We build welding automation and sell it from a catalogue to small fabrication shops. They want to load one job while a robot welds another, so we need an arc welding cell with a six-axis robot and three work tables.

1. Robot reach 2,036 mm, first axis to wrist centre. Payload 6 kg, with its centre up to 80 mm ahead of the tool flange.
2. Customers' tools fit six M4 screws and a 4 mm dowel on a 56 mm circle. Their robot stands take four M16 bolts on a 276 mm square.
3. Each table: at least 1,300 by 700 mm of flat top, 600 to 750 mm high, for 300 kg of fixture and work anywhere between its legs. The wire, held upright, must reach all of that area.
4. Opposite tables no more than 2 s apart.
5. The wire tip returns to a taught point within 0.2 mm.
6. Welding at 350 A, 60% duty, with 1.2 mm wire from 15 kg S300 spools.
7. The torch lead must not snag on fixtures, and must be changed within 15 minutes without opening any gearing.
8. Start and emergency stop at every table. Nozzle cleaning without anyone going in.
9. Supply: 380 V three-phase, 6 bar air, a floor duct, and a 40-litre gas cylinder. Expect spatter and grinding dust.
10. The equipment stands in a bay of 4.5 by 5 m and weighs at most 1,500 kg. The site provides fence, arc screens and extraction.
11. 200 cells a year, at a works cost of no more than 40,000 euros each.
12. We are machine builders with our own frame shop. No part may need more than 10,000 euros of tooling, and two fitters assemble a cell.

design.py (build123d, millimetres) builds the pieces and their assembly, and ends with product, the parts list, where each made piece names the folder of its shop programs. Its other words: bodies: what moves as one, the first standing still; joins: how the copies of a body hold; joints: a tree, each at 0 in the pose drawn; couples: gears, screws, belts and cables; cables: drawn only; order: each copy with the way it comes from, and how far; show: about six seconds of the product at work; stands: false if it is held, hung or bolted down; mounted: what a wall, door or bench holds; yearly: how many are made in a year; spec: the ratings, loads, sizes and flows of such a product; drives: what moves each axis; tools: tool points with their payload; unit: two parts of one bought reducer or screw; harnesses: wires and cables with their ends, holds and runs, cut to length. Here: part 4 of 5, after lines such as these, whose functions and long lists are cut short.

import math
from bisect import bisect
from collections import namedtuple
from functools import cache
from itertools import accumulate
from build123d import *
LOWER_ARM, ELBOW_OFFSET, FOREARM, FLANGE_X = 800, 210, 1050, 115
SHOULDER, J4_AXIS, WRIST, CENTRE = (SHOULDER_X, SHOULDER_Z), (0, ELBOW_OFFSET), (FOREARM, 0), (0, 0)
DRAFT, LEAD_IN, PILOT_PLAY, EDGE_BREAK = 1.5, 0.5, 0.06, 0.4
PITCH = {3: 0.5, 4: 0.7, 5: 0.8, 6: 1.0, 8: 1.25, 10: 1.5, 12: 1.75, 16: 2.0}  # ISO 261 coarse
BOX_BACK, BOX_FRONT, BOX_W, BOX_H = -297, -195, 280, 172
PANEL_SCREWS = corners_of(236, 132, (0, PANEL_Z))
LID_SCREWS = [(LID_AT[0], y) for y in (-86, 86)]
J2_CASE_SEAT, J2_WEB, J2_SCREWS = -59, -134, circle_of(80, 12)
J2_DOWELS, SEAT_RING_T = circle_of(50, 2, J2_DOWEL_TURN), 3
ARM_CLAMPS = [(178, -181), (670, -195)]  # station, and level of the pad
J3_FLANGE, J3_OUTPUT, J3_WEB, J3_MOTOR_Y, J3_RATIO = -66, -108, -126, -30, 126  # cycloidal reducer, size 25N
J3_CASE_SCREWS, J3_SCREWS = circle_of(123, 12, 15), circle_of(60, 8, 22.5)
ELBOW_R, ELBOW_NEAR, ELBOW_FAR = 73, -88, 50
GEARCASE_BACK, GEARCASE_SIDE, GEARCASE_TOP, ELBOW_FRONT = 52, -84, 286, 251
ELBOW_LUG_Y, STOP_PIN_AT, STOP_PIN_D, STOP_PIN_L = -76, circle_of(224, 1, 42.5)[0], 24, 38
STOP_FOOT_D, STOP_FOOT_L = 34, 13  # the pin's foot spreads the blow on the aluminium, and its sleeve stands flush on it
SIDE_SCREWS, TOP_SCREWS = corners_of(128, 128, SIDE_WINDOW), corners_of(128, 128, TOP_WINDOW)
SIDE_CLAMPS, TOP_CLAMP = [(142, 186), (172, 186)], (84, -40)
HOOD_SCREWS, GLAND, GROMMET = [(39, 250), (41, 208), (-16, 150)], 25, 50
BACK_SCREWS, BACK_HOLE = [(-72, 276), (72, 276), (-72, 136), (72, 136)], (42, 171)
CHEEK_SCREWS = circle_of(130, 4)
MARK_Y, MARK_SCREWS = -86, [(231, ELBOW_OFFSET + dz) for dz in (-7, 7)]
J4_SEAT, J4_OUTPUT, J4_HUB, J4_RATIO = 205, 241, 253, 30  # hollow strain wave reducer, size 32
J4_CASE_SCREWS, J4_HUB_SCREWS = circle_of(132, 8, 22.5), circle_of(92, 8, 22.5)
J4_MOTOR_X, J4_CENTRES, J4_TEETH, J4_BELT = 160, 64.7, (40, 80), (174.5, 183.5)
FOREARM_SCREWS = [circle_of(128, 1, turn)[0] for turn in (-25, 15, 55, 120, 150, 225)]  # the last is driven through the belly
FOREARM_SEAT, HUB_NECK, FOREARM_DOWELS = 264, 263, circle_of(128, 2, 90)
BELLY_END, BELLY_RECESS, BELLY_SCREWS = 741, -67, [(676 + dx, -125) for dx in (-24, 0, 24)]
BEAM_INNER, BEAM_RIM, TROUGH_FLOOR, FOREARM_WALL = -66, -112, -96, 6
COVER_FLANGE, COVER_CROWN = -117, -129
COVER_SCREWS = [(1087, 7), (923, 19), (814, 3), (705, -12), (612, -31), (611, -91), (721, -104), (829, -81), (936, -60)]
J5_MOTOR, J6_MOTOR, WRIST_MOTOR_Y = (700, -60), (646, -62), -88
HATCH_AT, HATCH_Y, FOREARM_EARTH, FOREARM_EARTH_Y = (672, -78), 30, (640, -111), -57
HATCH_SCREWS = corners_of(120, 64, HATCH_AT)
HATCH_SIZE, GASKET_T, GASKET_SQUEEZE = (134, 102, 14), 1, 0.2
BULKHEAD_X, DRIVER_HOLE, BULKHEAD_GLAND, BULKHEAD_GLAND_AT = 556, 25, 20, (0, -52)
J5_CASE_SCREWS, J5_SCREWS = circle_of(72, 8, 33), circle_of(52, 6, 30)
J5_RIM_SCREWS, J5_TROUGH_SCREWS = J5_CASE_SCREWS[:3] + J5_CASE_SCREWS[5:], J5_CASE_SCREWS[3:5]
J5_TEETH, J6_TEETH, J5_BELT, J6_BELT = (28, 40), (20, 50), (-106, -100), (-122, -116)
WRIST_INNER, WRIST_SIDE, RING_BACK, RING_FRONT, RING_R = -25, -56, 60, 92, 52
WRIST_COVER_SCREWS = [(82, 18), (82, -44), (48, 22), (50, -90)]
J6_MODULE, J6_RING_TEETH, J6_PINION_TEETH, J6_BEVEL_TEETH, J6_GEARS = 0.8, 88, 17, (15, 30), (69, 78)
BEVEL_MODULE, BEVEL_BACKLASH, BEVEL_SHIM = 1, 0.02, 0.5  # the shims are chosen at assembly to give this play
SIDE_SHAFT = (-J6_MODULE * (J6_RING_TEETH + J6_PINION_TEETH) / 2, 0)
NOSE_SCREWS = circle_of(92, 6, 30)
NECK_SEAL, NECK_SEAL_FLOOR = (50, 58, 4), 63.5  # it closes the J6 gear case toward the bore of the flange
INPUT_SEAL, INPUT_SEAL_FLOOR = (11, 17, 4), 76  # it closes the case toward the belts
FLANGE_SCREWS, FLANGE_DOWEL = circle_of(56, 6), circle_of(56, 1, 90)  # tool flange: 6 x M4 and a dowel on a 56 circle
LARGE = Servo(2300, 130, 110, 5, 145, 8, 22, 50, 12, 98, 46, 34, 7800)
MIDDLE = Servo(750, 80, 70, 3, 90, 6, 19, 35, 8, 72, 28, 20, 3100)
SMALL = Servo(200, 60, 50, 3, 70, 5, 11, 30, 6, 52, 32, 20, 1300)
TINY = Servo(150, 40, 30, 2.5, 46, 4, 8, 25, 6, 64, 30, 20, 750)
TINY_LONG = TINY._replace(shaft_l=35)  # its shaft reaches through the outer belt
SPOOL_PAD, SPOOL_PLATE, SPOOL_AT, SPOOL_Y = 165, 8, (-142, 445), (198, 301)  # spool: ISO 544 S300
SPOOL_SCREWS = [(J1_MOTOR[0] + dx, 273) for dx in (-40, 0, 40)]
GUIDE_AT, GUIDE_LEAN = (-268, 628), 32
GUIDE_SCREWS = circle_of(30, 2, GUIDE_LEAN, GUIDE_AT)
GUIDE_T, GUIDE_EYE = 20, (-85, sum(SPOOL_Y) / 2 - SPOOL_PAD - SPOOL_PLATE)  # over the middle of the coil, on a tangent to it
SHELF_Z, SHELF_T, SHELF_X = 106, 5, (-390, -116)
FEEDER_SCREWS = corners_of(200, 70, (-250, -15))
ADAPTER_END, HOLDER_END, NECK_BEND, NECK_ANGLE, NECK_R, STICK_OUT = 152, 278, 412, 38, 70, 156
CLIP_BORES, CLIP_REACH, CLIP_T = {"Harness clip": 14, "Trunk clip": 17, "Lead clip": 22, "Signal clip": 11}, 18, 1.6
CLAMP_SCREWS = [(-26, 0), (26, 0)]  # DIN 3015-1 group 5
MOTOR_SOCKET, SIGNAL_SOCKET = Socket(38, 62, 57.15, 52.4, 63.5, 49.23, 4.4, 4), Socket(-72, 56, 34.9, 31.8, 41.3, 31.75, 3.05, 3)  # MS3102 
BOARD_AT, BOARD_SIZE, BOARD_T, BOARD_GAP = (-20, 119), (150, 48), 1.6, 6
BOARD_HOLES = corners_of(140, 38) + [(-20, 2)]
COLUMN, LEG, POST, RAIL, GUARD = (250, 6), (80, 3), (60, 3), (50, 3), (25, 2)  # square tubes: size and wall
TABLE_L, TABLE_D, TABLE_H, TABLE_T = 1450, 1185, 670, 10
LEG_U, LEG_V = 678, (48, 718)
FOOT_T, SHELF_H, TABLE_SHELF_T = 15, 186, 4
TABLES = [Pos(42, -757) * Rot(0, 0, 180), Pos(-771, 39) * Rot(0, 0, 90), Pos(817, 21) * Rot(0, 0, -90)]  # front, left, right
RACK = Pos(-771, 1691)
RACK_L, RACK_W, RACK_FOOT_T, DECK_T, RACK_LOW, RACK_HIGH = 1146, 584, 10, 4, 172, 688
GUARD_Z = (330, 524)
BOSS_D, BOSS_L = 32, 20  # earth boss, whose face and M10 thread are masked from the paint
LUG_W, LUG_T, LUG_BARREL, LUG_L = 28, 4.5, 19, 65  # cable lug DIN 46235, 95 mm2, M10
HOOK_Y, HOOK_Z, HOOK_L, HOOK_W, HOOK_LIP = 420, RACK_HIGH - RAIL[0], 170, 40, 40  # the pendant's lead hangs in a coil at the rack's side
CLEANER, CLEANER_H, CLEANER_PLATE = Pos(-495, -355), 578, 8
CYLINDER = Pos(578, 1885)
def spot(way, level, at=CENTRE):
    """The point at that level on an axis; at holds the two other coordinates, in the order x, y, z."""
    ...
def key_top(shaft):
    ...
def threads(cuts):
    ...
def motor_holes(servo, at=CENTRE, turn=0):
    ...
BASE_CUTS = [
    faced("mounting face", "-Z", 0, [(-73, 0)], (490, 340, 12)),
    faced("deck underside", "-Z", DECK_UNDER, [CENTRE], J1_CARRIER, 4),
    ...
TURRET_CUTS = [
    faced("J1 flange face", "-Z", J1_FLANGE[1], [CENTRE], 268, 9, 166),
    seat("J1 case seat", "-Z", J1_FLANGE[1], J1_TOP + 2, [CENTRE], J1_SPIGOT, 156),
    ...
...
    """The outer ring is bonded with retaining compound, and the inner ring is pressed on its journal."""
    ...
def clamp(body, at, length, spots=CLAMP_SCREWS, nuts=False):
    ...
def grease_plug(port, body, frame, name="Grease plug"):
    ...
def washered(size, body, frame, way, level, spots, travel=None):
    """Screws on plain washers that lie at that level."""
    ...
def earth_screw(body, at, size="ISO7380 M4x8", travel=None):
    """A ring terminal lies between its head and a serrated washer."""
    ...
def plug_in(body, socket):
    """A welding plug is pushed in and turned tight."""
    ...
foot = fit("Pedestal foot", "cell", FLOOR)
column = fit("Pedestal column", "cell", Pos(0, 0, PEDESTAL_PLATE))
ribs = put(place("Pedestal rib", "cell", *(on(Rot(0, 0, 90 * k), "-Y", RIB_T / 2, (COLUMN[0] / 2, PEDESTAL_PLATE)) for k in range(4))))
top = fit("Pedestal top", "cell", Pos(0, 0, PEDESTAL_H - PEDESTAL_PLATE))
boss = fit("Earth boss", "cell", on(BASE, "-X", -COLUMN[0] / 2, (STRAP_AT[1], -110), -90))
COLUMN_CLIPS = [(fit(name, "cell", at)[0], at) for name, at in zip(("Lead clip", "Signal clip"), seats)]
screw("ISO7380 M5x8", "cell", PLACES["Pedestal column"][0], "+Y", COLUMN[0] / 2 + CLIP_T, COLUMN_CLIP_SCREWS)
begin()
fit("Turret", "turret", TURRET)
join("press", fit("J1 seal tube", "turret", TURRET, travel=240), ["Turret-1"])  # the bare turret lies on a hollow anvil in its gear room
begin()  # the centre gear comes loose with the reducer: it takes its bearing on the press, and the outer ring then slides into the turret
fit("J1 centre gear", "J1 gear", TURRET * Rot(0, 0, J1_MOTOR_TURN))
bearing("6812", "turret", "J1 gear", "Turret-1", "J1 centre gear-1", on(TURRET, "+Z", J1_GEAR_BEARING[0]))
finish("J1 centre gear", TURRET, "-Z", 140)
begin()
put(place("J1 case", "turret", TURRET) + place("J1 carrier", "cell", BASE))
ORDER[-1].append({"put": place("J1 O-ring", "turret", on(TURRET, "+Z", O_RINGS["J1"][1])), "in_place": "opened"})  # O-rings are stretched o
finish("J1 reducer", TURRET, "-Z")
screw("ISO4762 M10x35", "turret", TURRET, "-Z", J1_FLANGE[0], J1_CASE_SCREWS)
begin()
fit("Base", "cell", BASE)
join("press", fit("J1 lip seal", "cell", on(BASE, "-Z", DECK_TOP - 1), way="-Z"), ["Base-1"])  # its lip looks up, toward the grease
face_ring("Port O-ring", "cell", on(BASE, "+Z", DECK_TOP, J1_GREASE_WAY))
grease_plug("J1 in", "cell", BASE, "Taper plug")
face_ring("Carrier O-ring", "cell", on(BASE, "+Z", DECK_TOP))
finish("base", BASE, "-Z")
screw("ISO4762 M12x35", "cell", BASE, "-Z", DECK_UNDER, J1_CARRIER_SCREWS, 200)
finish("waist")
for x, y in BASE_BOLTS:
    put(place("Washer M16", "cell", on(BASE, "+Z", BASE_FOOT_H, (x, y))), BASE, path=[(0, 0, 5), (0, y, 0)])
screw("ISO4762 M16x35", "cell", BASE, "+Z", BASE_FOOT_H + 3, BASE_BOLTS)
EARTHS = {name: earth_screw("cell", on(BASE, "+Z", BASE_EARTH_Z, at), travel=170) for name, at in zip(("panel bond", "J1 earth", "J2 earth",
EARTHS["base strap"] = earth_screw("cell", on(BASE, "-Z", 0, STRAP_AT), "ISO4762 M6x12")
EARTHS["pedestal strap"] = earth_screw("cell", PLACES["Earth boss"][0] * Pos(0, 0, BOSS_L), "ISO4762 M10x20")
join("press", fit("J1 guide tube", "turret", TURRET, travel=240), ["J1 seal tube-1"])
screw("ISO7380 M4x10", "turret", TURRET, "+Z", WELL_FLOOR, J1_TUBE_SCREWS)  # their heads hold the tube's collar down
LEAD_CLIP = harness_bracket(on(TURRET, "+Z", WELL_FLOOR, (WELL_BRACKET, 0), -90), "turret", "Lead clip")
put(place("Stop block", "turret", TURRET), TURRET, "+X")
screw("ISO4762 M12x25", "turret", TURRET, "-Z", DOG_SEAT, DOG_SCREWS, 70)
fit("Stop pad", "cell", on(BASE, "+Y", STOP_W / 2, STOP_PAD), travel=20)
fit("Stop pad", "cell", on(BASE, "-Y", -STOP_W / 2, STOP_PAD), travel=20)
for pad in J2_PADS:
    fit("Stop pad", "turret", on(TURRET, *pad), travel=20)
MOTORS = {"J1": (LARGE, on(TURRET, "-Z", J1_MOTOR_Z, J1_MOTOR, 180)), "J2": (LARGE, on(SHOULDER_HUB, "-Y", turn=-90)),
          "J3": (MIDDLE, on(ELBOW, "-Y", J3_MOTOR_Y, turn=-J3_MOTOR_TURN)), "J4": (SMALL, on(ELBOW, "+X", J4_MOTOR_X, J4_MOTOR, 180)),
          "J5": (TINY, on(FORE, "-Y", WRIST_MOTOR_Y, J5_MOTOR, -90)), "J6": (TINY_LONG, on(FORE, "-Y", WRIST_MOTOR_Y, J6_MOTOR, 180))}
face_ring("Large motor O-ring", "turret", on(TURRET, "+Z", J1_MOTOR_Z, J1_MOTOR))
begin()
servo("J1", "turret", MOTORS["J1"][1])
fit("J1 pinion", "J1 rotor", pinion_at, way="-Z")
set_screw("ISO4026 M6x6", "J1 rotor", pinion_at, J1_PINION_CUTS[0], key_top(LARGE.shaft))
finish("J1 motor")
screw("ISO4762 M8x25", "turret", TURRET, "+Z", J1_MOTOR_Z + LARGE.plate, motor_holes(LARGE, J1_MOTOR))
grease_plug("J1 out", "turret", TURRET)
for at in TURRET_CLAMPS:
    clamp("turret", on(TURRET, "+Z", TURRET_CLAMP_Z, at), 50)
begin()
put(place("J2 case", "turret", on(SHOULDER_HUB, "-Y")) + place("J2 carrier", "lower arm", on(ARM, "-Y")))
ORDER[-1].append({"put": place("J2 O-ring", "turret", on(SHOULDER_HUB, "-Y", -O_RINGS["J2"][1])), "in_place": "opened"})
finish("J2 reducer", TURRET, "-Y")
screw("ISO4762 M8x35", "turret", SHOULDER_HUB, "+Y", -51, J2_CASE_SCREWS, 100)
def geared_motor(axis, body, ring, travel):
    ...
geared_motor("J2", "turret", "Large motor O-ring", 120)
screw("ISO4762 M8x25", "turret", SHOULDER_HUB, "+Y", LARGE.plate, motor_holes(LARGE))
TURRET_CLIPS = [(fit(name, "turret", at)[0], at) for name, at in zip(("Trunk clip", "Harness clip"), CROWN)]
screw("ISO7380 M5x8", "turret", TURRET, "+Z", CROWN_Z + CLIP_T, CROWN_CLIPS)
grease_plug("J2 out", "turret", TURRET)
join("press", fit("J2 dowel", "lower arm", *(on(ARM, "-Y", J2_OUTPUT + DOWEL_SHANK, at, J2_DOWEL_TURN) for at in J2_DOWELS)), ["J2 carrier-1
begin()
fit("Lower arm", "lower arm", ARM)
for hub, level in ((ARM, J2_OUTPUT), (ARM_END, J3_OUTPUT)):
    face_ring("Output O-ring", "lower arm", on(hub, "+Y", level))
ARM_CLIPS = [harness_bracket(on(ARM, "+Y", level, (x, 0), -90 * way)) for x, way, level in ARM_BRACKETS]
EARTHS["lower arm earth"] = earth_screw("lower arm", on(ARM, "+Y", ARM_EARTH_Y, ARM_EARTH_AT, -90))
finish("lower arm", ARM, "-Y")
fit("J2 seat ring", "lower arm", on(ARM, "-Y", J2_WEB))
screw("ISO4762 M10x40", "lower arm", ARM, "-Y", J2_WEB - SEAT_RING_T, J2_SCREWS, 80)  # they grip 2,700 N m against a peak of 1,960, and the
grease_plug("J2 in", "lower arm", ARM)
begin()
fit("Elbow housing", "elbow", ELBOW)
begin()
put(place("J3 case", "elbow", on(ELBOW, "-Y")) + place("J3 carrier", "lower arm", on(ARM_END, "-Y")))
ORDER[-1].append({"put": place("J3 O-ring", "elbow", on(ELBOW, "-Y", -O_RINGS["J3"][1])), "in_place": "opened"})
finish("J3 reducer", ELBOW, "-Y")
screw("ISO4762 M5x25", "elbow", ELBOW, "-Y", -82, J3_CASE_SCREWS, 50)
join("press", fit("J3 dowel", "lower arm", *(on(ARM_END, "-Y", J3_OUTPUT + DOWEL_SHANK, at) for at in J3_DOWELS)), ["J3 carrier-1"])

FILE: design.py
pin_at = on(ELBOW, "-Y", STOP_PIN_Y, STOP_PIN_AT)
join("press", fit("Stop pin", "elbow", pin_at), fit("Stop sleeve", "elbow", pin_at * Pos(0, 0, STOP_FOOT_L)))
screw("ISO4762 M12x45", "elbow", pin_at, "+Z", STOP_PIN_SEAT, [CENTRE], 70)
screw("ISO7380 M4x6", "elbow", ELBOW, "-Y", MARK_Y, MARK_SCREWS)


def belt_motor(axis, body):
    motor, at = MOTORS[axis]
    begin()
    servo(axis, body, at)
    fit(f"{axis} motor pulley", f"{axis} rotor", at)
    set_screw("ISO4026 M4x6" if motor is SMALL else "ISO4026 M3x5", f"{axis} rotor", at, motor_pulley_cuts(axis)[0], key_top(motor.shaft))
    finish(f"{axis} motor", at, "-Z", 170)


belt_motor("J4", "elbow")
washered("ISO7380 M4x14", "elbow", MOTORS["J4"][1], "-Z", -SMALL.plate, motor_holes(SMALL), 130)
begin()
j4_at = on(GEARCASE, "+X")
put(place("J4 case", "elbow", j4_at) + place("J4 output", "forearm", on(FORE, "+X")) + place("J4 wave generator", "J4 input", j4_at))
fit("J4 pulley", "J4 input", j4_at, way="-Z")
set_screw("ISO4026 M4x6", "J4 input", j4_at, J4_PULLEY_CUTS[0], J4_BORE[0] / 2 - 0.01)
finish("J4 reducer", ELBOW, "+X")
screw("ISO4762 M5x40", "elbow", GEARCASE, "+X", 235, J4_CASE_SCREWS, 70)
ORDER[-1].append({"put": place("J4 belt", "elbow", on(ELBOW, "+X", J4_BELT[0])), "in_place": "wound"})  # endless belts slip on while the motor is slack
fit("J4 hub", "forearm", on(FORE, "+X"))
screw("ISO4762 M6x16", "forearm", FORE, "+X", J4_HUB - 7, J4_HUB_SCREWS, 40)
finish("elbow", ELBOW, "+Y")
fit("J3 seat ring", "lower arm", on(ARM_END, "-Y", J3_WEB))
screw("ISO4762 M8x35", "lower arm", ARM_END, "-Y", J3_WEB - SEAT_RING_T, J3_SCREWS, 110)  # they grip 860 N m against a peak of 612, and the dowels' lands take 300 more
grease_plug("J3 in", "lower arm", ARM)
for name, hub, web, length in (("Shoulder", ARM, J2_WEB, 20), ("Elbow", ARM_END, J3_WEB, 50)):
    fit(f"{name} cap post", "lower arm", on(hub, "-Y", web))
    fit(f"{name} cap", "lower arm", on(hub, "-Y", web - length))
    screw("ISO7380 M5x10", "lower arm", hub, "-Y", web - length - COVER_T, [CENTRE], 40)

# ---- Forearm, with the wrist built on the bench
join("press", fit("J4 guide tube", "forearm", on(FORE, "+X"), travel=120), ["J4 hub-1"])
set_screw("ISO4026 M3x4", "forearm", on(FORE, "+X"), J4_HUB_CUTS[-1], 24.58)
join("press", fit("Forearm dowel", "forearm", *(on(FORE, "+X", J4_HUB - 8, at) for at in FOREARM_DOWELS)), ["J4 hub-1"])
fit("Forearm", "forearm", FORE, way="+X")
EARTHS["arm earth"] = earth_screw("forearm", on(FORE, "+Y", FOREARM_EARTH_Y, FOREARM_EARTH, 180), travel=100)
for y, z in FOREARM_SCREWS:
    SCREWS["Cap screw M6x20"] = "ISO4762 M6x20"
    put(place("Cap screw M6x20", "forearm", on(FORE, "+X", FOREARM_SEAT, (y, z))), FORE, path=[(22, 0, 0), (0, math.copysign(60, y), 0)])
join("snap", put(place("Blind grommet", "forearm", on(FORE, "+X", BULKHEAD_X, FOREARM_SCREWS[-1])), FORE, path=[(12, 0, 0), (0, 0, -20), (90, 0, 0), (0, 140, 0)]), ["Forearm-1"])
put(place("Bulkhead gland", "forearm", on(FORE, "-X", BULKHEAD_X, BULKHEAD_GLAND_AT)), FORE, path=[(-40, 0, 0), (0, 0, 100)])
put(place("Bulkhead nut", "forearm", on(FORE, "+X", BULKHEAD_X + FOREARM_WALL, BULKHEAD_GLAND_AT)), FORE, path=[(100, 0, 0), (0, 100, 0)])
fit("Driver plug", "forearm", on(FORE, "+X", BELLY_END, FOREARM_SCREWS[-1]), travel=20)
screw("ISO7380 M4x6", "forearm", FORE, "-Y", BELLY_RECESS, BELLY_SCREWS)  # they close the threads for accessories
begin()
fit("Wrist body", "wrist", HAND)
join("press", fit("Neck lip seal", "wrist", on(HAND, "-X", NECK_SEAL_FLOOR + NECK_SEAL[2]), way="-Z"), ["Wrist body-1"])  # its lip looks toward the ring gear
side_at = on(HAND, "+X", 0, SIDE_SHAFT)
wheel_at = side_at * Rot(0, 0, 180)
put(place("Bevel wheel", "J6 pinion", wheel_at), HAND, path=[(-3, 0, 0), (0, -60, 0)])
begin()
fit("J6 pinion shaft", "J6 pinion", wheel_at)
bearing("698", "wrist", "J6 pinion", "Wrist body-1", "J6 pinion shaft-1", side_at * Pos(0, 0, SIDE_BEARINGS[1]), "-Z")
fit("Bearing spacer", "wrist", side_at, way="-Z")
bearing("698", "wrist", "J6 pinion", "Wrist body-1", "J6 pinion shaft-1", side_at * Pos(0, 0, SIDE_BEARINGS[0]), "-Z")
fit("Bevel shim", "J6 pinion", side_at * Pos(0, 0, SIDE_BEARINGS[0] - BEVEL_SHIM), way="-Z")
finish("pinion shaft", HAND, "+X")
set_screw("ISO4026 M4x4", "wrist", HAND, SPACER_SCREW, 9.45 - SIDE_SHAFT[0])  # the spacer takes the bevel's thrust
set_screw("ISO4026 M3x4", "J6 pinion", wheel_at, BEVELS["wheel"][-1], 2.5)
begin()
nose_at, flange_at = on(HAND, "+X"), on(TOOL, "+X")
fit("Wrist nose", "wrist", nose_at)
for x in FLANGE_BEARINGS[1::-1]:  # back to back, their load centres 39 apart; the ring gear closes the inner rings, which gives the ground-in preload
    bearing("71811", "wrist", "flange", "Wrist nose-1", "Tool flange-1", on(HAND, "+X", x), "-Z")
join("press", fit("Flange lip seal", "wrist", on(HAND, "+X", 106)), ["Wrist nose-1"])
begin()  # the bare flange takes its dowel, so that the force does not pass the bearings
fit("Tool flange", "flange", flange_at)
join("press", fit("Dowel", "flange", on(TOOL, "+X", FLANGE_X - 5, FLANGE_DOWEL[0])), ["Tool flange-1"])
finish("pinned flange", TOOL, "+X")
fit("Bearing retainer", "wrist", on(HAND, "+X", NOSE_SEAT), way="-Z")
join("press", fit("J6 ring gear", "flange", flange_at, way="-Z"), ["Tool flange-1"])  # 0.06 tight between ground faces: it holds 170 N m
finish("flange", HAND, "+X")  # the faces of the wrist body toward the nose and the J5 reducer get anaerobic flange sealant
set_screw("ISO4026 M4x10", "wrist", HAND, MESH_SCREW, 40 - PILOT_PLAY / 2)  # it slides the nose toward the pinion until the teeth have 0.04 of play, in the mean of a turn
screw("ISO4762 M4x20", "wrist", HAND, "+X", 105, NOSE_SCREWS, 40)
grease_plug("J6 in", "wrist", HAND, "Taper plug")
grease_plug("J6 out", "wrist", HAND)
fit("Wrist cover", "wrist", on(HAND, "-Y", WRIST_SIDE))
screw("ISO7380 M4x8", "wrist", HAND, "-Y", WRIST_SIDE - 2, WRIST_COVER_SCREWS)
begin()
j5_at, input_at = on(FORE_END, "-Y"), on(HAND, "-Y", turn=180 + 3 * 360 / J6_BEVEL_TEETH[0])  # the key looks along the trough
put(place("J5 case", "forearm", j5_at) + place("J5 output", "wrist", on(HAND, "-Y")) + place("J5 wave generator", "J5 input", j5_at))
join("press", fit("Input lip seal", "J5 input", j5_at * Pos(0, 0, INPUT_SEAL_FLOOR - INPUT_SEAL[2]), way="-Z"), ["J5 wave generator-1"])  # its lip looks toward the bevels
bearing("698", "J5 input", "J6 input", "J5 wave generator-1", "J6 input shaft-1", input_at * Pos(0, 0, INPUT_BEARINGS[0]), "-Z")
fit("J6 input shaft", "J6 input", input_at)
bearing("698 2RS", "J5 input", "J6 input", "J5 wave generator-1", "J6 input shaft-1", input_at * Pos(0, 0, INPUT_BEARINGS[1]))  # on the dry side, with its own grease
fit("Bevel shim", "J6 input", input_at * Pos(0, 0, INPUT_BEARINGS[0] - BEVEL_SHIM), way="-Z")
bevel_at = input_at * Pos(0, 0, -SIDE_SHAFT[0])
fit("Bevel pinion", "J6 input", bevel_at, way="-Z")
set_screw("ISO4026 M3x4", "J6 input", bevel_at, BEVELS["pinion"][-1], 2.5)
join("glue", ["Bevel wheel-1", "Bevel pinion-1"], ["J6 pinion shaft-1", "J6 input shaft-1"])  # retaining compound: 11 N m or more, against 3.5 at peak
fit("J5 pulley", "J5 input", j5_at)
set_screw("ISO4026 M3x4", "J5 input", j5_at, J5_PULLEY_CUTS[0], J5_BORE[0] / 2 - 0.01)
fit("J6 key", "J6 input", on(input_at, "+X", key_top(J6_BORE[0]), J6_KEY_AT), travel=20)
finish("J5 reducer", HAND, "-Y")
screw("ISO4762 M4x35", "wrist", HAND, "+Y", -33, J5_SCREWS, 60)
finish("wrist", FORE, "+Y")
screw("ISO4762 M3x20", "forearm", FORE_END, "-Y", -104, J5_RIM_SCREWS, 40)
screw("ISO4762 M3x12", "forearm", FORE_END, "-Y", TROUGH_FLOOR, J5_TROUGH_SCREWS, 40)
begin()
fit("J6 pulley", "J6 input", input_at)
set_screw("ISO4026 M4x5", "J6 input", input_at, J6_PULLEY_CUTS[0], key_top(J6_BORE[0]))
finish("J6 pulley", FORE, "-Y")

# ---- The harness is drawn through; the motors that hide their sockets are plugged before they go in
BACK = on(ELBOW, "+X", GEARCASE_BACK - COVER_T)
begin()
fit("Back plate", "elbow", BACK)
ORDER[-1].append({"put": place("Grommet", "elbow", on(BACK, "+Z", 0, J4_AXIS)), "in_place": "opened"})  # it is squeezed in
fit("Cable gland", "elbow", on(BACK, "-Z", 0, BACK_HOLE))
fit("Gland nut", "elbow", on(BACK, "+Z", COVER_T, BACK_HOLE, 90))
finish("back plate", BACK, "-Z", 30)
screw("ISO7380 M4x10", "elbow", BACK, "-Z", 0, BACK_SCREWS)
grease_plug("J3 out", "elbow", ELBOW)
geared_motor("J3", "elbow", "J3 motor O-ring", 160)
screw("ISO4762 M6x16", "elbow", MOTORS["J3"][1], "-Z", -MIDDLE.plate, motor_holes(MIDDLE), 130)
for axis, span in (("J5", J5_BELT), ("J6", J6_BELT)):
    belt_motor(axis, "forearm")
    washered("ISO7380 M4x14", "forearm", MOTORS[axis][1], "+Z", WRIST_MOTOR_Y - TROUGH_FLOOR, motor_holes(TINY), 40)
    ORDER[-1].append({"put": place(f"{axis} belt", "forearm", on(FORE, "-Y", span[1])), "in_place": "wound"})
fit("Belt cover", "forearm", FORE, way="-Y")
screw("ISO7380 M4x12", "forearm", FORE, "-Y", COVER_FLANGE, COVER_SCREWS, 30)

# ---- Connector panel with the encoder board, then the covers
PANEL = on(BASE, "+X", BOX_BACK - PANEL_T)
BOARD = PANEL * Pos(*BOARD_AT, PANEL_T + BOARD_GAP)
begin()
fit("Connector panel", "cell", PANEL)
for name, socket in (("Motor socket", MOTOR_SOCKET), ("Signal socket", SIGNAL_SOCKET)):
    fit(name, "cell", on(PANEL, "-Z", 0, socket[:2]))
    screw(f"ISO4762 M{socket.screw}x{2 * socket.screw}", "cell", PANEL, "-Z", -3, socket_screws(socket))
EARTHS["panel earth"] = earth_screw("cell", on(PANEL, "+Z", PANEL_T, EARTH_SCREW, 90), "ISO7380 M4x6")
fit("Board post", "cell", *(on(PANEL, "+Z", PANEL_T, at) for at in BOARD_POSTS))
fit("Encoder board", "cell", BOARD)
screw("ISO4762 M3x6", "cell", BOARD, "+Z", BOARD_T, BOARD_HOLES)
finish("connector panel", BASE, "-X")
screw("ISO4762 M5x12", "cell", PANEL, "-Z", 0, PANEL_SCREWS)
fit("Battery lid", "cell", on(BASE, "+Z", BOX_H), travel=40)
screw("ISO7380 M4x10", "cell", BASE, "+Z", BOX_H + 2, LID_SCREWS)
at = on(FORE, "-Y", HATCH_Y + GASKET_T - GASKET_SQUEEZE + COVER_T)
fit("Hatch gasket", "forearm", on(FORE, "-Y", HATCH_Y + GASKET_T), way="-Z")
fit("Motor hatch", "forearm", at, way="-Z")
screw("ISO7380 M4x10", "forearm", at, "-Z", 0, HATCH_SCREWS)
for name, at, spots, clamps, bolted in (("Side cover", on(ELBOW, "-Y", GEARCASE_SIDE), SIDE_SCREWS, SIDE_CLAMPS, CLAMP_SCREWS),
                                        ("Top cover", on(ELBOW, "+Z", GEARCASE_TOP), TOP_SCREWS, [TOP_CLAMP], CLAMP_SCREWS[1:])):
    begin()
    fit(name, "elbow", at)
    for centre in clamps:
        clamp("elbow", on(at, "+Z", COVER_T, centre, 90), 55, bolted, nuts=True)
    finish(name.lower(), at)
    screw("ISO7380 M4x10", "elbow", at, "+Z", COVER_T, spots)
screw("ISO4762 M6x55", "elbow", PLACES["Cable clamp"][-1], "+Z", CLAMP_H, CLAMP_SCREWS[:1])  # this one goes on into the housing
for x, level in ARM_CLAMPS:
    clamp("lower arm", on(ARM, "-Y", level, (x, 0), 90), 50)
fit("Cable hood", "elbow", ELBOW, way="-X")
screw("ISO4762 M3x6", "elbow", BACK, "-Z", -COVER_T, HOOD_SCREWS)

# ---- Feeder, spool and torch
fit("Feeder bracket", "elbow", on(ELBOW, "-Y", ELBOW_FAR + SHELF_T), way="-Z")
fit("Motor cap", "elbow", on(ELBOW, "-Y", ELBOW_FAR + SHELF_T + CAP_MANDREL[-1][1]), way="-Z")
screw("ISO4762 M6x16", "elbow", ELBOW, "+Y", ELBOW_FAR + SHELF_T + CAP_T, CHEEK_SCREWS)
fit("Feeder insulator", "elbow", on(ELBOW, "+Z", SHELF_Z))
begin()
fit("Wire feeder", "elbow", ELBOW)
finish("feeder", ELBOW, "-X")
fit("Insulating bush", "elbow", *(on(ELBOW, "-Z", SHELF_Z - SHELF_T, at) for at in FEEDER_SCREWS), travel=20)  # they keep the feeder's screws off the bracket
washered("ISO4762 M6x30", "elbow", ELBOW, "-Z", SHELF_Z - SHELF_T - BUSH_COLLAR, FEEDER_SCREWS)
plug_in("elbow", on(ELBOW, "+X", SUPPLY_X, SUPPLY_SOCKET))
begin()
spool_at = on(TURRET, "+Y", 0, SPOOL_AT)

guide_arm_at = TURRET * Pos(GUIDE_AT[0], SPINDLE_FOOT, GUIDE_AT[1]) * Rot(0, -GUIDE_LEAN, 0) * Pos(0, 0, -GUIDE_T / 2)
GUIDE = guide_arm_at * Pos(*GUIDE_EYE, GUIDE_T)
fit("Spool bracket", "turret", on(TURRET, "-Y", SPINDLE_FOOT))
put(place("Spool spindle", "turret", spool_at) + place("Spool cover back", "turret", spool_at) + place("Spool hub", "spool", spool_at), spool_at)
screw("ISO4762 M16x30", "turret", TURRET, "-Y", SPOOL_PAD, [SPOOL_AT])
fit("Guide arm", "turret", guide_arm_at, way="+Y")
screw("ISO4762 M6x25", "turret", TURRET, "-Y", SPOOL_PAD, GUIDE_SCREWS)
fit("Wire guide", "turret", GUIDE)
finish("spool holder", TURRET, "+Y")
screw("ISO4762 M10x20", "turret", TURRET, "+Y", SPINDLE_FOOT, SPOOL_SCREWS)
put(place("Spool", "spool", spool_at) + place("Wire coil", "spool", spool_at), spool_at, travel=140)
fit("Spool nut", "spool", spool_at)
join("snap", fit("Spool cover", "turret", spool_at, travel=140), ["Spool cover back-1"])
fit("Torch adapter", "flange", flange_at)
washered("ISO4762 M4x20", "flange", TOOL, "+X", FLANGE_X + 13, FLANGE_SCREWS, 60)
join("press", fit("Dowel", "flange", on(TOOL, "+X", ADAPTER_END - 6, MOUNT_DOWEL[0])), ["Torch adapter-1"])
MOUNT_PARTS = ("Crash sensor", "Sensor liner", "Power tube", "Inner slip ring", "Outer slip ring", "Torch boot", "Torch holder")
put([n for part in MOUNT_PARTS for n in place(part, "flange", flange_at)], flange_at)
for cut in TORCH_ADAPTER_CUTS[3:5]:
    set_screw("ISO4026 M6x20", "flange", flange_at, cut, 17)
begin()
socket_at = on(HAND, "-X", SWIVEL_FLOOR)
put(place("Swivel sleeve", "wrist", nose_at) + place("Swivel socket", "wrist", socket_at) + place("Swivel brush", "wrist", *(nose_at * Pos(*at) for at in BRUSHES)) + place("Swivel pin", "flange", flange_at))
finish("torch swivel", HAND, path=[(-100, 0, 0), (0, 120, 0)])
join("snap", ["Swivel sleeve-1"], ["Wrist body-1"])
for link, at in (("elbow", on(GEARCASE, "+X", FEEDER_OUTLET)), ("wrist", socket_at)):  # the torch cable is pushed in from the forearm's slot, through J4 and the hood
    fit("Torch plug", link, at, travel=30)
    fit("Torch nut", link, at, travel=30)  # a slotted socket spanner goes over the cable
NOZZLE_PARTS = ("Neck sleeve", "Nozzle seat", "Nozzle insulator", "Gas nozzle", "Contact tip")
put(place("Torch neck", "flange", TOOL) + [n for part in NOZZLE_PARTS for n in place(part, "flange", on(NOZZLE, "+X"))], flange_at)

# ---- Torch cleaner
begin()
foot = fit("Cleaner foot", "cell", CLEANER)
post = fit("Cleaner post", "cell", CLEANER * Pos(0, 0, CLEANER_PLATE))
join("weld", post, foot + fit("Cleaner head", "cell", CLEANER * Pos(0, 0, CLEANER_H - CLEANER_PLATE)))
finish("cleaner post")
at = CLEANER * Pos(0, 0, CLEANER_H)
put([n for part in ("Cleaner body", "Reamer motor", "Catch tray") for n in place(part, "cell", at)] + place("Cutter block", "cell", at * Pos(6, 0, 0), at * Pos(62, 0, 0)))
screw("ISO4762 M8x16", "cell", at, "+Z", 8, CLEANER_SCREWS)

# ---- Tables: x runs along the table, y from its inner edge toward the operator
for number, table in enumerate(TABLES):
    begin()
    half, corners = LEG[0] / 2, [(u, v) for v in LEG_V for u in (-LEG_U, LEG_U)]
    legs = place("Table leg", "cell", *(table * Pos(u, v, FOOT_T) for u, v in corners))
    levels = (SHELF_H - half, FRAME_TOP - half)
    long_rails = [place("Table long rail", "cell", *(on(table, "+X", half - LEG_U, (v, z)) for v in LEG_V)) for z in levels]
    short_rails = [place("Table short rail", "cell", *(on(table, "+Y", LEG_V[0] + half, (u, z)) for u in (-LEG_U, LEG_U, 0))) for z in levels]
    put(legs)
    join("weld", legs, fit("Table foot", "cell", *(table * Pos(u, v + 30 * (v == LEG_V[0])) for u, v in corners), way="-Z"))
    put(long_rails[0], travel=600)
    put(short_rails[0], travel=600)
    shelf = fit("Table shelf", "cell", table * Pos(0, 0, SHELF_H), travel=600)
    posts = fit("Table post", "cell", table * Pos(0, LEG_V[1], SHELF_H + TABLE_SHELF_T))
    put(long_rails[1])
    put(short_rails[1])
    for long, short in zip(long_rails, short_rails):
        join("weld", [long[0], long[0], long[1], long[1]] + short[:2] * 2, legs * 2)
        join("weld", short[2:], long)
    join("weld", shelf, long_rails[0] + short_rails[0] + posts)
    join("weld", posts, long_rails[1][1:])
    wing_places = [on(table, "+Y", LEG_V[1] + half, (u, levels[1])) for u in (-LEG_U, LEG_U)]
    wings = put(place("Button wing", "cell", wing_places[0]) + place("Table wing", "cell", wing_places[1]))
    gussets = put(place("Table gusset", "cell", *(on(table, "-X", u + TABLE_T / 2, (LEG_V[1] + half, FRAME_TOP - LEG[0])) for u in (-LEG_U, LEG_U))), table, "+Y")
    join("weld", wings + gussets + gussets, legs[2:] * 2 + wings)
    join("weld", fit("Table top", "cell", table * Pos(0, 0, FRAME_TOP)), long_rails[1] + short_rails[1] + wings)
    boss_at = on(table, "-Y", LEG_V[0] - half, (0, levels[0]), -90)  # the work lies on the bare top, and its current comes down the welded frame to this boss
    join("weld", fit("Earth boss", "cell", boss_at), long_rails[0][:1])
    finish(f"table {number + 1}", table, "+Y", 300)
    fit("Cable lug", "cell", boss_at * Pos(0, 0, BOSS_L), travel=30)
    washered("ISO4762 M10x20", "cell", boss_at, "+Z", BOSS_L + LUG_T, [CENTRE])
# Each station has its own start buttons and emergency stop, at the operator's right hand
BUTTONS = [on(wing, "-X", -LEG[0] / 2, (0, 350), 90) for wing in PLACES["Button wing"]]
for at in BUTTONS:
    put(place("Button box", "cell", at) + place("Start button", "cell", *(at * Pos(x, 0, 56) for x in BUTTONS_X[::2])) + place("Stop button", "cell", at * Pos(0, 0, 56)), at)
    screw("ISO4762 M3x8", "cell", at, "+Z", 4, BUTTON_BOX_SCREWS, 70)

# ---- Rack and what it carries
begin()
corners, bay = [(x, y) for y in (0, RACK_W) for x in (0, RACK_L)], [(x, y) for y in (0, RACK_W) for x in (0, RACK_W)]
legs = fit("Rack leg", "cell", *(RACK * Pos(x, y, RACK_FOOT_T) for x, y in corners))
join("weld", legs, fit("Rack foot", "cell", *(RACK * Pos(x, y) for x, y in corners), way="-Z"))
long = put(place("Rack long rail", "cell", *(on(RACK, "+X", POST[0] / 2, (y, RACK_LOW - RAIL[0] / 2)) for y in (0, RACK_W))))
short = put(place("Rack cross rail", "cell", *(on(RACK, "+Y", POST[0] / 2, (x, RACK_LOW - RAIL[0] / 2)) for x in (0, RACK_L))))
join("weld", [long[0], long[0], long[1], long[1]] + short * 2, legs * 2)
deck = fit("Lower deck", "cell", RACK * Pos(0, 0, RACK_LOW))
posts = fit("Rack post", "cell", *(RACK * Pos(x, y, RACK_LOW + DECK_T) for x, y in bay))
join("weld", deck, long + short + posts)
for z in GUARD_Z:
    guards = put(place("Rack guard", "cell", *(on(RACK, "+Y", RAIL[0] / 2, (x, z)) for x in (0, RACK_W)), on(RACK, "+X", RAIL[0] / 2, (RACK_W, z))), travel=400)
    join("weld", guards * 2, posts[:3] + posts[2:] + posts[3:])
level = RACK_HIGH - RAIL[0] / 2
rails = [name for way in ("+X", "+Y") for name in put(place("Rack top rail", "cell", *(on(RACK, way, RAIL[0] / 2, (u, level)) for u in (0, RACK_W))))]
join("weld", [rails[0], rails[0], rails[1], rails[1]] + rails[2:] * 2, posts * 2)
join("weld", fit("Pendant hook", "cell", on(RACK, "+Z", HOOK_Z - DECK_T, (RACK_W - 18, HOOK_Y), -90), way="-Z", travel=50), rails[3:])
join("weld", fit("Upper deck", "cell", RACK * Pos(0, 0, RACK_HIGH)), rails)
finish("rack")
join("rests", fit("Transformer", "cell", RACK * Pos(84, 14, RACK_LOW + DECK_T), way="-Y", travel=500), deck)
at = RACK * Pos(18, 32, RACK_HIGH + DECK_T)
switch_at = on(at, "-Y", -3, (512, 200))
put([n for part in ("Controller", "Controller panel", "Hour meter", "Breaker") for n in place(part, "cell", at)] + place("Switch collar", "cell", switch_at) + place("Main stop", "cell", switch_at))
at = at * Pos(290, 150, CONTROLLER[2])
put([n for part in ("Pendant", "Pendant screen", "Pendant grip", "Pendant right grip") for n in place(part, "cell", at)] + place("Pendant stop", "cell", at * Pos(*PENDANT_STOP, 56)))
at = RACK * Pos(826, -42, RACK_LOW + DECK_T)
put(place("Source case", "cell", at) + place("Source hood", "cell", at) + place("Source panel", "cell", at * SOURCE_SLOPE)
    + place("Source terminal", "cell", *(on(at, "-Y", 10, (x, 120)) for x in TERMINALS_X)) + place("Terminal flap", "cell", *(at * Pos(x, 0, 154) for x in TERMINALS_X[::2]))
    + place("Lifting eye", "cell", *(at * Pos(SOURCE_W / 2, y, SOURCE_H) for y in (190, 450))))
SOURCE_PLUGS = [at * Pos(0, 0, TERMINAL_L) for at in PLACES["Source terminal"][::2]]  # work and torch
for at in SOURCE_PLUGS:
    plug_in("cell", at)
put([n for part in ("Gas cylinder", "Cylinder valve", "Gas gauge", "Regulator knob") for n in place(part, "cell", CYLINDER)])
join("rests", ["Controller-1", "Pendant-1", "Source case-1"], ["Upper deck-1", "Controller-1", "Lower deck-1"])


def copies(name, piece):
    return [at * piece for at in PLACES[name]]


# ================================================================ Materials and sources
WHITE, BLACK = "#f2f2f2 paint", "#1d1d1e paint"
STEEL, GEAR_STEEL, CAST_ALU, BAR_ALU, SHEET_ALU = "mild steel S235", "alloy steel 42CrMo4", "aluminium A356", "aluminium 6061-T6", "aluminium 5052-H32"  # the cast links are ordered in temper T6
PIECES = {}


def made(name, material, finish, cuts=()):
    PIECES[name] = {"folder": name.lower().replace(" ", "_"), "material": material, "finish": finish, **({"threads": threads(cuts)} if threads(cuts) else {})}


def bought(sold_as, *parts):
    """The parts of one bought unit, each as (name, finish, grams, further words)."""
    for name, finish, grams, *more in parts:
        words = {"bought": sold_as, "finish": finish, "grams": grams, **dict(*more)}
        PIECES[name] = {key: value for key, value in words.items() if value}


def thread(male, d, start, end, pitch=None, axis="Z", at=CENTRE):
    return {"male": male, "d": d, "pitch": pitch or PITCH[d], "from": list(spot(axis, start, at)), "to": list(spot(axis, end, at))}


made("Base", "ductile iron", WHITE, BASE_CUTS)
made("Turret", "ductile iron", WHITE, TURRET_CUTS)
made("Lower arm", CAST_ALU, WHITE, LOWER_ARM_CUTS)
made("Elbow housing", CAST_ALU, WHITE, ELBOW_CUTS)
made("Forearm", CAST_ALU, WHITE, FOREARM_CUTS)
made("Belt cover", CAST_ALU, BLACK)
made("Wrist body", CAST_ALU, WHITE, WRIST_CUTS)
made("Connector panel", STEEL, WHITE, PANEL_CUTS)
made("Battery lid", SHEET_ALU, BLACK)
made("Shoulder cap", SHEET_ALU, WHITE)
made("Elbow cap", SHEET_ALU, WHITE)
made("Side cover", SHEET_ALU, WHITE)
made("Top cover", SHEET_ALU, WHITE)
made("Back plate", STEEL, WHITE, BACK_PLATE_CUTS)
made("Motor hatch", SHEET_ALU, WHITE)
made("Hatch gasket", "rubber NBR", "black rubber")
made("Wrist cover", SHEET_ALU, WHITE)
made("Bearing retainer", "stainless steel 304", "steel")
made("Spool bracket", STEEL, BLACK)
made("Guide arm", "acetal (POM)", "black plastic", GUIDE_ARM_CUTS)
made("J2 seat ring", "wear steel 450 HB", "blackened steel")
made("J3 seat ring", "wear steel 450 HB", "blackened steel")
made("Harness bracket", "steel DC01", "zinc steel")
made("Feeder bracket", STEEL, BLACK)
made("Feeder insulator", "acetal (POM)", "black plastic")
made("Cable hood", "ABS", "#f2f2f2 plastic")
made("Motor cap", "aluminium 3003-H14", WHITE)
made("J1 guide tube", "acetal (POM)", "white plastic")
made("J4 guide tube", "acetal (POM)", "white plastic")
made("J1 seal tube", GEAR_STEEL, "steel")
made("Stop pin", GEAR_STEEL, "zinc steel")
made("J1 pinion", GEAR_STEEL, "steel", J1_PINION_CUTS)
made("J4 hub", "aluminium 7075-T6", "aluminium", J4_HUB_CUTS)
made("J4 pulley", BAR_ALU, "aluminium", J4_PULLEY_CUTS)
made("J5 pulley", BAR_ALU, "aluminium", J5_PULLEY_CUTS)
made("J6 pulley", BAR_ALU, "aluminium", J6_PULLEY_CUTS)
made("J6 input shaft", GEAR_STEEL, "steel")
made("J6 pinion shaft", GEAR_STEEL, "steel")
made("Bearing spacer", GEAR_STEEL, "steel")
made("J6 ring gear", GEAR_STEEL, "steel")
made("Tool flange", GEAR_STEEL, "steel", TOOL_FLANGE_CUTS)
made("Wrist nose", BAR_ALU, WHITE)
made("Torch adapter", "phenolic laminate", "black plastic", TORCH_ADAPTER_CUTS)
made("Stop block", GEAR_STEEL, WHITE, STOP_BLOCK_CUTS)
made("Encoder board", "FR4", "green plastic")
made("Pedestal foot", STEEL, BLACK)
made("Pedestal column", STEEL, BLACK, PEDESTAL_COLUMN_CUTS)
made("Pedestal rib", STEEL, BLACK)
made("Pedestal top", STEEL, BLACK, PEDESTAL_TOP_CUTS)
made("Table leg", STEEL, BLACK)
made("Table foot", STEEL, BLACK)
made("Table long rail", STEEL, BLACK)
made("Table short rail", STEEL, BLACK)
made("Table shelf", STEEL, BLACK)
made("Table post", STEEL, BLACK)
made("Table wing", STEEL, BLACK)
made("Button wing", STEEL, BLACK, BUTTON_WING_CUTS)
made("Table gusset", STEEL, BLACK)
made("Table top", STEEL, "blackened steel")  # not painted: it carries the welding current
made("Earth boss", STEEL, BLACK, EARTH_BOSS_CUTS)
made("Rack leg", STEEL, BLACK)
made("Rack foot", STEEL, BLACK)
made("Rack long rail", STEEL, BLACK)
made("Rack cross rail", STEEL, BLACK)
made("Lower deck", STEEL, BLACK)
made("Rack post", STEEL, BLACK)
made("Rack guard", STEEL, BLACK)
made("Rack top rail", STEEL, BLACK)
made("Upper deck", STEEL, BLACK)
made("Pendant hook", STEEL, BLACK)
made("Cleaner foot", STEEL, BLACK)
made("Cleaner post", STEEL, BLACK)
made("Cleaner head", STEEL, BLACK, CLEANER_HEAD_CUTS)
bought("hollow cycloidal reducer RV-100C, 36.75:1, 980 N m, with main bearings for 2,450 N m, seal and centre gear",
       ("J1 case", "steel", 8300, dict(threads=threads(REDUCERS["J1 case"][1]))),
       ("J1 carrier", "steel", 11200, dict(threads=threads(REDUCERS["J1 carrier"][1]))),
       ("J1 centre gear", "steel", 1900))

bought("cycloidal reducer RV-80N, 129:1, 784 N m, with main bearings, seal and input gear",
       ("J2 case", WHITE, 4100, dict(threads=threads(REDUCERS["J2 case"][1]))),
       ("J2 carrier", "steel", 5200, dict(threads=threads(REDUCERS["J2 carrier"][1]))),
       ("J2 input gear", "steel", 330, dict(threads=threads(input_gear_cuts(LARGE)))))
bought("cycloidal reducer RV-25N, 126:1, 245 N m, with main bearings, seal and input gear",
       ("J3 case", "steel", 1600, dict(threads=threads(REDUCERS["J3 case"][1]))),
       ("J3 carrier", "steel", 2200, dict(threads=threads(REDUCERS["J3 carrier"][1]))),
       ("J3 input gear", "steel", 160, dict(threads=threads(input_gear_cuts(MIDDLE)))))
bought("hollow strain wave reducer size 32, 30:1, 54 N m, bore 52, with crossed roller bearing and seals",
       ("J4 case", "steel", 1400, dict(threads=threads(REDUCERS["J4 case"][1]))),
       ("J4 output", "steel", 1100, dict(threads=threads(REDUCERS["J4 output"][1]))),
       ("J4 wave generator", "steel", 550, dict(threads=threads(REDUCERS["J4 wave generator"][1]))))
bought("hollow strain wave reducer size 17, 50:1, 21 N m, with crossed roller bearing and seals",
       ("J5 case", "steel", 340, dict(threads=threads(REDUCERS["J5 case"][1]))),
       ("J5 output", "steel", 250, dict(threads=threads(REDUCERS["J5 output"][1]))),
       ("J5 wave generator", "steel", 120, dict(threads=threads(REDUCERS["J5 wave generator"][1]))))
bought("timing pulley HTD 3M, 40 teeth, flanged, with keyway", ("J4 motor pulley", "aluminium", 40, dict(threads=threads(motor_pulley_cuts("J4")))))
bought("timing pulley HTD 3M, 28 teeth, flanged, with keyway", ("J5 motor pulley", "aluminium", 16, dict(threads=threads(motor_pulley_cuts("J5")))))
bought("timing pulley HTD 3M, 20 teeth, flanged, with keyway", ("J6 motor pulley", "aluminium", 11, dict(threads=threads(motor_pulley_cuts("J6")))))
bought("timing belt HTD 315-3M-9", ("J4 belt", "black rubber", 8, dict(material="rubber CR")))
bought("timing belt HTD 813-3M-6", ("J5 belt", "black rubber", 13, dict(material="rubber CR")))
bought("timing belt HTD 924-3M-6", ("J6 belt", "black rubber", 15, dict(material="rubber CR")))
bought("case-hardened and lapped bevel gear, module 1, 15 teeth", ("Bevel pinion", "steel", 7, dict(threads=threads(BEVELS["pinion"][-1:]))))
bought("case-hardened and lapped bevel gear, module 1, 30 teeth", ("Bevel wheel", "steel", 18, dict(threads=threads(BEVELS["wheel"][-1:]))))
bought("shim ring DIN 988, 6 x 12 x 0.5, chosen in steps of 0.02", ("Bevel shim", "steel", 0.3))
bought("parallel key JIS B 1301, 3 x 3 x 10, round ends", ("J6 key", "steel", 0.7))
bought("BEARING 698", ("Outer ring 698", "steel", None), ("Inner ring 698", "steel", None))
bought("sealed ball bearing 698-2RS, 8 x 19 x 6", ("Outer ring 698 2RS", "steel", 5), ("Inner ring 698 2RS", "steel", 2))
bought("angular contact ball bearing 71811 AC, 55 x 72 x 9, matched back to back for 300 N of preload", ("Outer ring 71811", "steel", 50), ("Inner ring 71811", "steel", 33))
bought("thin-section ball bearing 6812, 60 x 78 x 10", ("Outer ring 6812", "steel", 62), ("Inner ring 6812", "steel", 42))
bought("lip seal 50 x 62 x 7 NBR", ("J1 lip seal", "black rubber", 12, dict(material="rubber NBR")))
bought("lip seal 65 x 75 x 5 NBR", ("Flange lip seal", "black rubber", 9, dict(material="rubber NBR")))
bought("lip seal 50 x 58 x 4 NBR", ("Neck lip seal", "black rubber", 5, dict(material="rubber NBR")))
bought("lip seal 11 x 17 x 4 NBR", ("Input lip seal", "black rubber", 1, dict(material="rubber NBR")))
bought("O-ring 195 x 2 NBR", ("J1 O-ring", "black rubber", 2, dict(material="rubber NBR")))
bought("O-ring 152 x 2 NBR", ("J2 O-ring", "black rubber", 2, dict(material="rubber NBR")))
bought("O-ring 109 x 2 NBR", ("J3 O-ring", "black rubber", 2, dict(material="rubber NBR")))
bought("O-ring 110 x 1.5 NBR", ("Large motor O-ring", "black rubber", 0.5, dict(material="rubber NBR")))
bought("O-ring 70 x 1.5 NBR", ("J3 motor O-ring", "black rubber", 0.5, dict(material="rubber NBR")))
bought("O-ring 65 x 1.5 NBR", ("Carrier O-ring", "black rubber", 0.5, dict(material="rubber NBR")))
bought("O-ring 30 x 1.5 NBR", ("Output O-ring", "black rubber", 0.5, dict(material="rubber NBR")))
bought("O-ring 8 x 1.5 NBR", ("Port O-ring", "black rubber", 0.1, dict(material="rubber NBR")))
bought("screw plug M8 with captive seal", ("Grease plug", "zinc steel", 5, dict(threads=[thread(True, 8, 0, -8)])))
bought("taper plug M8, hexagon socket", ("Taper plug", "zinc steel", 2, dict(threads=[thread(True, 8, -1, -9)])))
bought("taper plug M10, hexagon socket", ("Driver plug", "zinc steel", 4, dict(threads=[thread(True, 10, -1, -9)])))
bought("ISO7040 M5", ("Lock nut M5", "zinc steel", None))
bought("ISO7040 M6", ("Lock nut M6", "zinc steel", None))
bought("urethane buffer 20 x 15 with M6 stud", ("Stop pad", "#8a8a45 plastic", 10, dict(threads=[thread(True, 6, 0, -10)])))
bought("urethane buffer sleeve 24 x 34 x 25", ("Stop sleeve", "#e6e6e0 plastic", 14, dict(material="TPU")))
bought("insulating shoulder bush for M6, glass-epoxy", ("Insulating bush", "black plastic", 2))
bought("hexagon spacer M5 x 20, male-female", ("Shoulder cap post", "zinc steel", 8, dict(threads=[thread(True, 5, 0, -8), thread(False, 5, 20, 11)])))
bought("hexagon spacer M5 x 50, male-female", ("Elbow cap post", "zinc steel", 21, dict(threads=[thread(True, 5, 0, -8), thread(False, 5, 50, 41)])))
bought("hexagon spacer M3 x 6, male-female", ("Board post", "brass", 1, dict(threads=[thread(True, 3, 0, -3), thread(False, 3, BOARD_GAP, 0.6)])))
bought("ISO7089 M16", ("Washer M16", "blackened steel", None))
bought("ISO7089 M10", ("Washer M10", "zinc steel", None))
bought("ISO7089 M6", ("Washer M6", "zinc steel", None))
bought("ISO7089 M4", ("Washer M4", "zinc steel", None))
bought("diamond locating pin 10 x 24, hardened steel, shank m6, head 9.97", ("J2 dowel", "steel", 13))
bought("diamond locating pin 8 x 24, hardened steel, shank m6, head 7.97", ("J3 dowel", "steel", 8))
bought("ISO2338 4x10", ("Dowel", "steel", None))
bought("ISO2338 6x16", ("Forearm dowel", "steel", None))
bought("serrated lock washer DIN 6798 A 4.3", ("Lock washer", "zinc steel", 0.2))
bought("serrated lock washer DIN 6798 A 6.4", ("Lock washer M6", "zinc steel", 0.4))
bought("serrated lock washer DIN 6798 A 10.5", ("Lock washer M10", "zinc steel", 1.2))
bought("crimp cable lug DIN 46235, 95 mm2, M10, tinned copper", ("Cable lug", "zinc steel", 75))
bought("open grommet for a 50 mm hole in 3 mm sheet", ("Grommet", "black rubber", 8, dict(material="rubber NBR")))
bought("cable gland M20 x 1.5, long thread, with sealing washer and multi-hole insert", ("Bulkhead gland", "chrome", 32, dict(threads=[thread(True, BULKHEAD_GLAND, 0, -12, 1.5)])))
bought("locknut M20 x 1.5", ("Bulkhead nut", "chrome", 5, dict(threads=[thread(False, BULKHEAD_GLAND, 0, 4, 1.5)])))
bought("blind grommet for a 25 mm hole in a 6 mm wall", ("Blind grommet", "black rubber", 8, dict(material="rubber NBR")))
bought("cable gland M25 x 1.5, for 11 to 17 mm", ("Cable gland", "chrome", 45, dict(threads=[thread(True, GLAND, 0, -8, 1.5)])))
bought("locknut M25 x 1.5", ("Gland nut", "chrome", 7, dict(threads=[thread(False, GLAND, 0, 4, 1.5)])))
for name, bore in CLIP_BORES.items():
    bought(f"rubber-lined P-clip DIN 3016, {bore} mm", (name, "zinc steel", bore // 2))
bought("hose clamp DIN 3015-1 group 5, polypropylene, with elastomer insert for 22 mm", ("Cable clamp", "black plastic", 45))
bought("flange receptacle MS3102 36-7, crimp contacts: 7 of size 12 (23 A, AWG12 to 14) and 40 of size 16 (13 A)", ("Motor socket", "aluminium", 110))
bought("flange receptacle MS3102 size 22, 19 crimp contacts", ("Signal socket", "aluminium", 45))
bought("sprung torch mount for hollow wrists, with insulated power tube, and a crash switch wired to two slip rings",
       ("Crash sensor", "aluminium", 450),
       ("Sensor liner", "black plastic", 25),
       ("Power tube", "copper", 200, dict(threads=threads(POWER_TUBE_CUTS))),
       ("Inner slip ring", "brass", 1),
       ("Outer slip ring", "brass", 1),
       ("Torch boot", "#2b2b2d plastic", 60),
       ("Torch holder", "#2b2b2d plastic", 160, dict(threads=[thread(False, 16, HOLDER_END, HOLDER_END - 20, 1)])))
bought("rotary joint for welding current and gas, 350 A, with a socket for the torch cable and two sprung signal brushes",
       ("Swivel sleeve", "black plastic", 60),
       ("Swivel socket", "brass", 38, dict(threads=[thread(False, TORCH_THREAD, 0, TORCH_COLLAR[1], 1)])),
       ("Swivel brush", "brass", 0.1),
       ("Swivel pin", "copper", 80, dict(threads=[thread(True, 16, 134, 146)])))
bought("keyed plug for wire, gas, 350 A and two signals, as crimped on each end of the through-arm torch cable", ("Torch plug", "brass", 22))
bought("hollow nut M20 x 1, insulated, captive on the torch cable", ("Torch nut", "black plastic", 8, dict(threads=[thread(True, TORCH_THREAD, 0, TORCH_TAIL[1], 1)])))
bought("MIG torch neck 350 A, with nozzle and contact tip",
       ("Torch neck", "#2b2b2d plastic", 260, dict(threads=[thread(True, 16, HOLDER_END, HOLDER_END - 19, 1, "X")])),
       ("Neck sleeve", "black plastic", 10),
       ("Nozzle seat", "chrome", 50),
       ("Nozzle insulator", "black plastic", 12),
       ("Gas nozzle", "#d4d4d4 paint", 50),
       ("Contact tip", "copper", 22))
bought("four-roll wire feeder, 24 V 65 W, with gas valve",
       ("Wire feeder", BLACK, 4800, dict(threads=[*threads(FEEDER_CUTS), thread(False, TORCH_THREAD, FEEDER_OUTLET, FEEDER_OUTLET + TORCH_COLLAR[1], 1, "X", J4_AXIS)])))
bought("spool holder with drag brake",
       ("Spool spindle", BLACK, 700, dict(threads=threads(SPINDLE_CUTS))),
       ("Spool cover back", "clear", 330),
       ("Spool hub", "black plastic", 200, dict(threads=[thread(True, 50, 310, 296, 3)])))
bought("spool nut M50 x 3", ("Spool nut", "black plastic", 30, dict(threads=[thread(False, 50, 310, SPOOL_Y[1], 3)])))
bought("push-on spool cover, clear polycarbonate", ("Spool cover", "clear", 700, dict(material="PC")))
bought("welding wire 1.2 mm, 15 kg on an S300 spool", ("Spool", "#74777c plastic", 700), ("Wire coil", "#f2b98a paint", 15000))
bought("wire conduit coupling", ("Wire guide", "aluminium", 65, dict(threads=[thread(True, 16, 0, -GUIDE_T)])))
bought("welding cable plug EN 60974-12, 13 mm pin, for 70 to 95 mm2, 400 A", ("Welding plug", "black plastic", 180))
bought("robot controller, 200 V three-phase, with six servo amplifiers, and a safety unit with safety-rated position monitoring",
       ("Controller", WHITE, 39500),
       ("Controller panel", "#333436 plastic", 350),
       ("Hour meter", "#b8b8b8 plastic", 30),
       ("Breaker", "black plastic", 80),
       ("Switch collar", "#e6c81e plastic", 20),
       ("Main stop", "#d8281e plastic", 50))
bought("teach pendant with enabling switch and emergency stop",
       ("Pendant", "#dcdcdc plastic", 1200),
       ("Pendant screen", "#55585c plastic", 100),
       ("Pendant grip", "#3a3a3c plastic", 80),
       ("Pendant right grip", "#3a3a3c plastic", 80),
       ("Pendant stop", "#d8281e plastic", 20))
bought("step-down transformer 380 to 200 V, 5 kVA, in a louvred case", ("Transformer", "#c4c4c4 paint", 45000))
bought("MIG welding source 350 A, 380 V",
       ("Source case", BLACK, 48000),
       ("Source hood", "#b3151f paint", 3000),
       ("Source panel", "#5d666c plastic", 300),
       ("Source terminal", "aluminium", 100),
       ("Terminal flap", "#b9dcb0 plastic", 8),
       ("Lifting eye", "chrome", 80))
bought("shielding gas cylinder 40 l with valve and regulator",
       ("Gas cylinder", "#63666b paint", 58000),
       ("Cylinder valve", "brass", 1500),
       ("Gas gauge", "chrome", 150),
       ("Regulator knob", "#a81c28 plastic", 60))
bought("button station with two start buttons and a two-channel emergency stop",
       ("Button box", "#e6e8ec plastic", 260),
       ("Start button", "#2f9a55 plastic", 25),
       ("Stop button", "#d8281e plastic", 45))
bought("pneumatic torch cleaning station with reamer, cutter and sprayer, 24 V, 0.6 MPa",
       ("Cleaner body", "#1670dc paint", 7000),
       ("Cutter block", "#d8d8d8 paint", 500),
       ("Reamer motor", "aluminium", 2200),
       ("Catch tray", "#1670dc paint", 400))
for axis, (motor, at) in MOTORS.items():
    seal = "shaft oil seal, " if motor in (LARGE, MIDDLE) else ""  # these shafts stand in the reducers' grease
    bought(f"AC servo motor {motor.watts} W 200 V, 3000 rpm, {5000 if motor is LARGE else 6000} at most, flange {motor.flange}, keyed shaft {motor.shaft} x {motor.shaft_l}, with {seal}24 V brake and absolute encoder ({axis})",
           (f"{axis} stator", "#2b2b2d paint", round(0.6 * motor.grams), dict(threads=threads(servo_cuts(motor)))), (f"{axis} rotor", "steel", round(0.2 * motor.grams)),
           (f"{axis} brake", "#2b2b2d paint", round(0.16 * motor.grams)), (f"{axis} encoder", "black plastic", round(0.04 * motor.grams)))
for name, size in SCREWS.items():
    bought(size, (name, "blackened steel" if "M16" in size or "M10" in size else "zinc steel", None))

# ================================================================ Wiring
def clipped(clip):
    name, at = clip
    x, z = clip_eye(name.split("-")[0])
    return {"by": name, "at": point(at, x, 0, z), "along": heading(at, "+Y")}


def plug(copy, kind, frame, at, out, row, **more):
    return {"on": copy, "by": kind, "at": point(frame, *at), "out": heading(frame, out), "row": heading(frame, row), "fitted_in_place": True, **more}


def sleeved(*via):
    """In a closed, spatter-proof sleeve of silicone-coated glass."""
    return {"via": list(via), "cover": "grey sleeve"}


def clamped(number):
    at = PLACES["Cable clamp"][number - 1]
    return {"by": f"Cable clamp-{number}", "at": point(at, 0, 0, CLAMP_H / 2), "along": heading(at, "+Y")}


def welding_plug(number):
    """The lead goes into the plug with a copper sleeve, under its clamping screw."""
    at = PLACES["Welding plug"][number - 1]
    return {"on": f"Welding plug-{number}", "by": "screw", "at": point(at, 0, 0, WELD_PLUG_L), "out": heading(at, "+Z"), "amps": 400, "mm2": 95}


def ring(name, d=4, **more):
    copy, at = EARTHS[name]
    return {"on": copy, "by": f"ring M{d}", "at": point(at, 0, 0, LOCK_WASHERS[d][2]), "out": heading(at, "+X"), "row": heading(at, "+Z"), **more}


def motor_contacts(count, amps, mm2, rise):
    """The contacts of one size in the motor socket."""
    return {"on": "Connector panel-1", "drawn": "Motor socket-1", "by": f"heavy-duty {count}", "at": point(PANEL, MOTOR_SOCKET.y, MOTOR_SOCKET.z + rise, 14), "out": heading(PANEL, "+Z"),
            "amps": amps, "mm2": mm2, "fitted_in_place": True}


LEADS = {LARGE: ("AWG14", 12, "M17 6", "M12 8"), MIDDLE: ("AWG20", 4.1, "Micro-Fit 2x3", "CLIK-Mate 7"),  # phase wire, rated amps, power plug, encoder plug
         SMALL: ("AWG22", 1.6, "Micro-Fit 2x3", "CLIK-Mate 7"), **dict.fromkeys((TINY, TINY_LONG), ("AWG22", 1.3, "Micro-Fit 2x3", "CLIK-Mate 7"))}
# The seven contacts of size 12 take the phases of J1 and J2 and the main earth, which goes to the iron of the base.
ENDS = {"power": motor_contacts(7, 23, 3.3, -9), "control": motor_contacts(40, 13, 1.3, 9),
        **{name: ring(name) for name in ("main earth", "J1 earth", "J2 earth", "lower arm earth")}, "arm earth": ring("arm earth", after="@back plate"),
        **{f"board {ref}": {"board": "Encoder board-1", "ref": ref, "fitted_in_place": True} for ref in ("J1", "J3")},
        "feeder": plug("Wire feeder-1", "M12 5", ELBOW, FEEDER_SOCKET, "+X", "+Y", after="Torch neck-1")}
DATA_PAIRS = [(f"D{k}+", f"D{k}-") for k in range(1, 7)]
# An encoder cable has three twisted pairs and a screen. Its drain wire has a pin at both ends: to the encoder's case, and by the board's posts to the earthed panel.
SUPPLY_PAIRS = [("+5V", "red", 0.1), ("GND", "black", 0.1), ("VBAT", "orange", 0.001), ("GND", "brown", 0.001)]
ENCODER_CORES = [[(plus, "blue", 0.02), (minus, "violet", 0.02), *SUPPLY_PAIRS] for plus, minus in DATA_PAIRS]

ARM_PINS = {ref: [core[0] for cores in axes for core in cores] + ["SCREEN"] * screens  # the board's headers for J1 to J3 and for J4 to J6, which differ in size
            for ref, axes, screens in (("J1", ENCODER_CORES[:3], 4), ("J3", ENCODER_CORES[3:], 6))}
LINK_PINS = ["+5V", "GND"] + [net for pair in DATA_PAIRS[::-1] for net in pair] + ["SCREEN"] * 2  # the board's J2
WIRES, ENCODER_CABLES = [], []


def wire(net, end, kind, amps):
    """From the motor socket's next free contact of the size that the wire needs."""
    contacts = "power" if kind.startswith("AWG14") else "control"
    WIRES.append([net, f"{contacts}.{1 + sum(start.startswith(contacts) for _, start, *_ in WIRES)}", end, kind, amps])
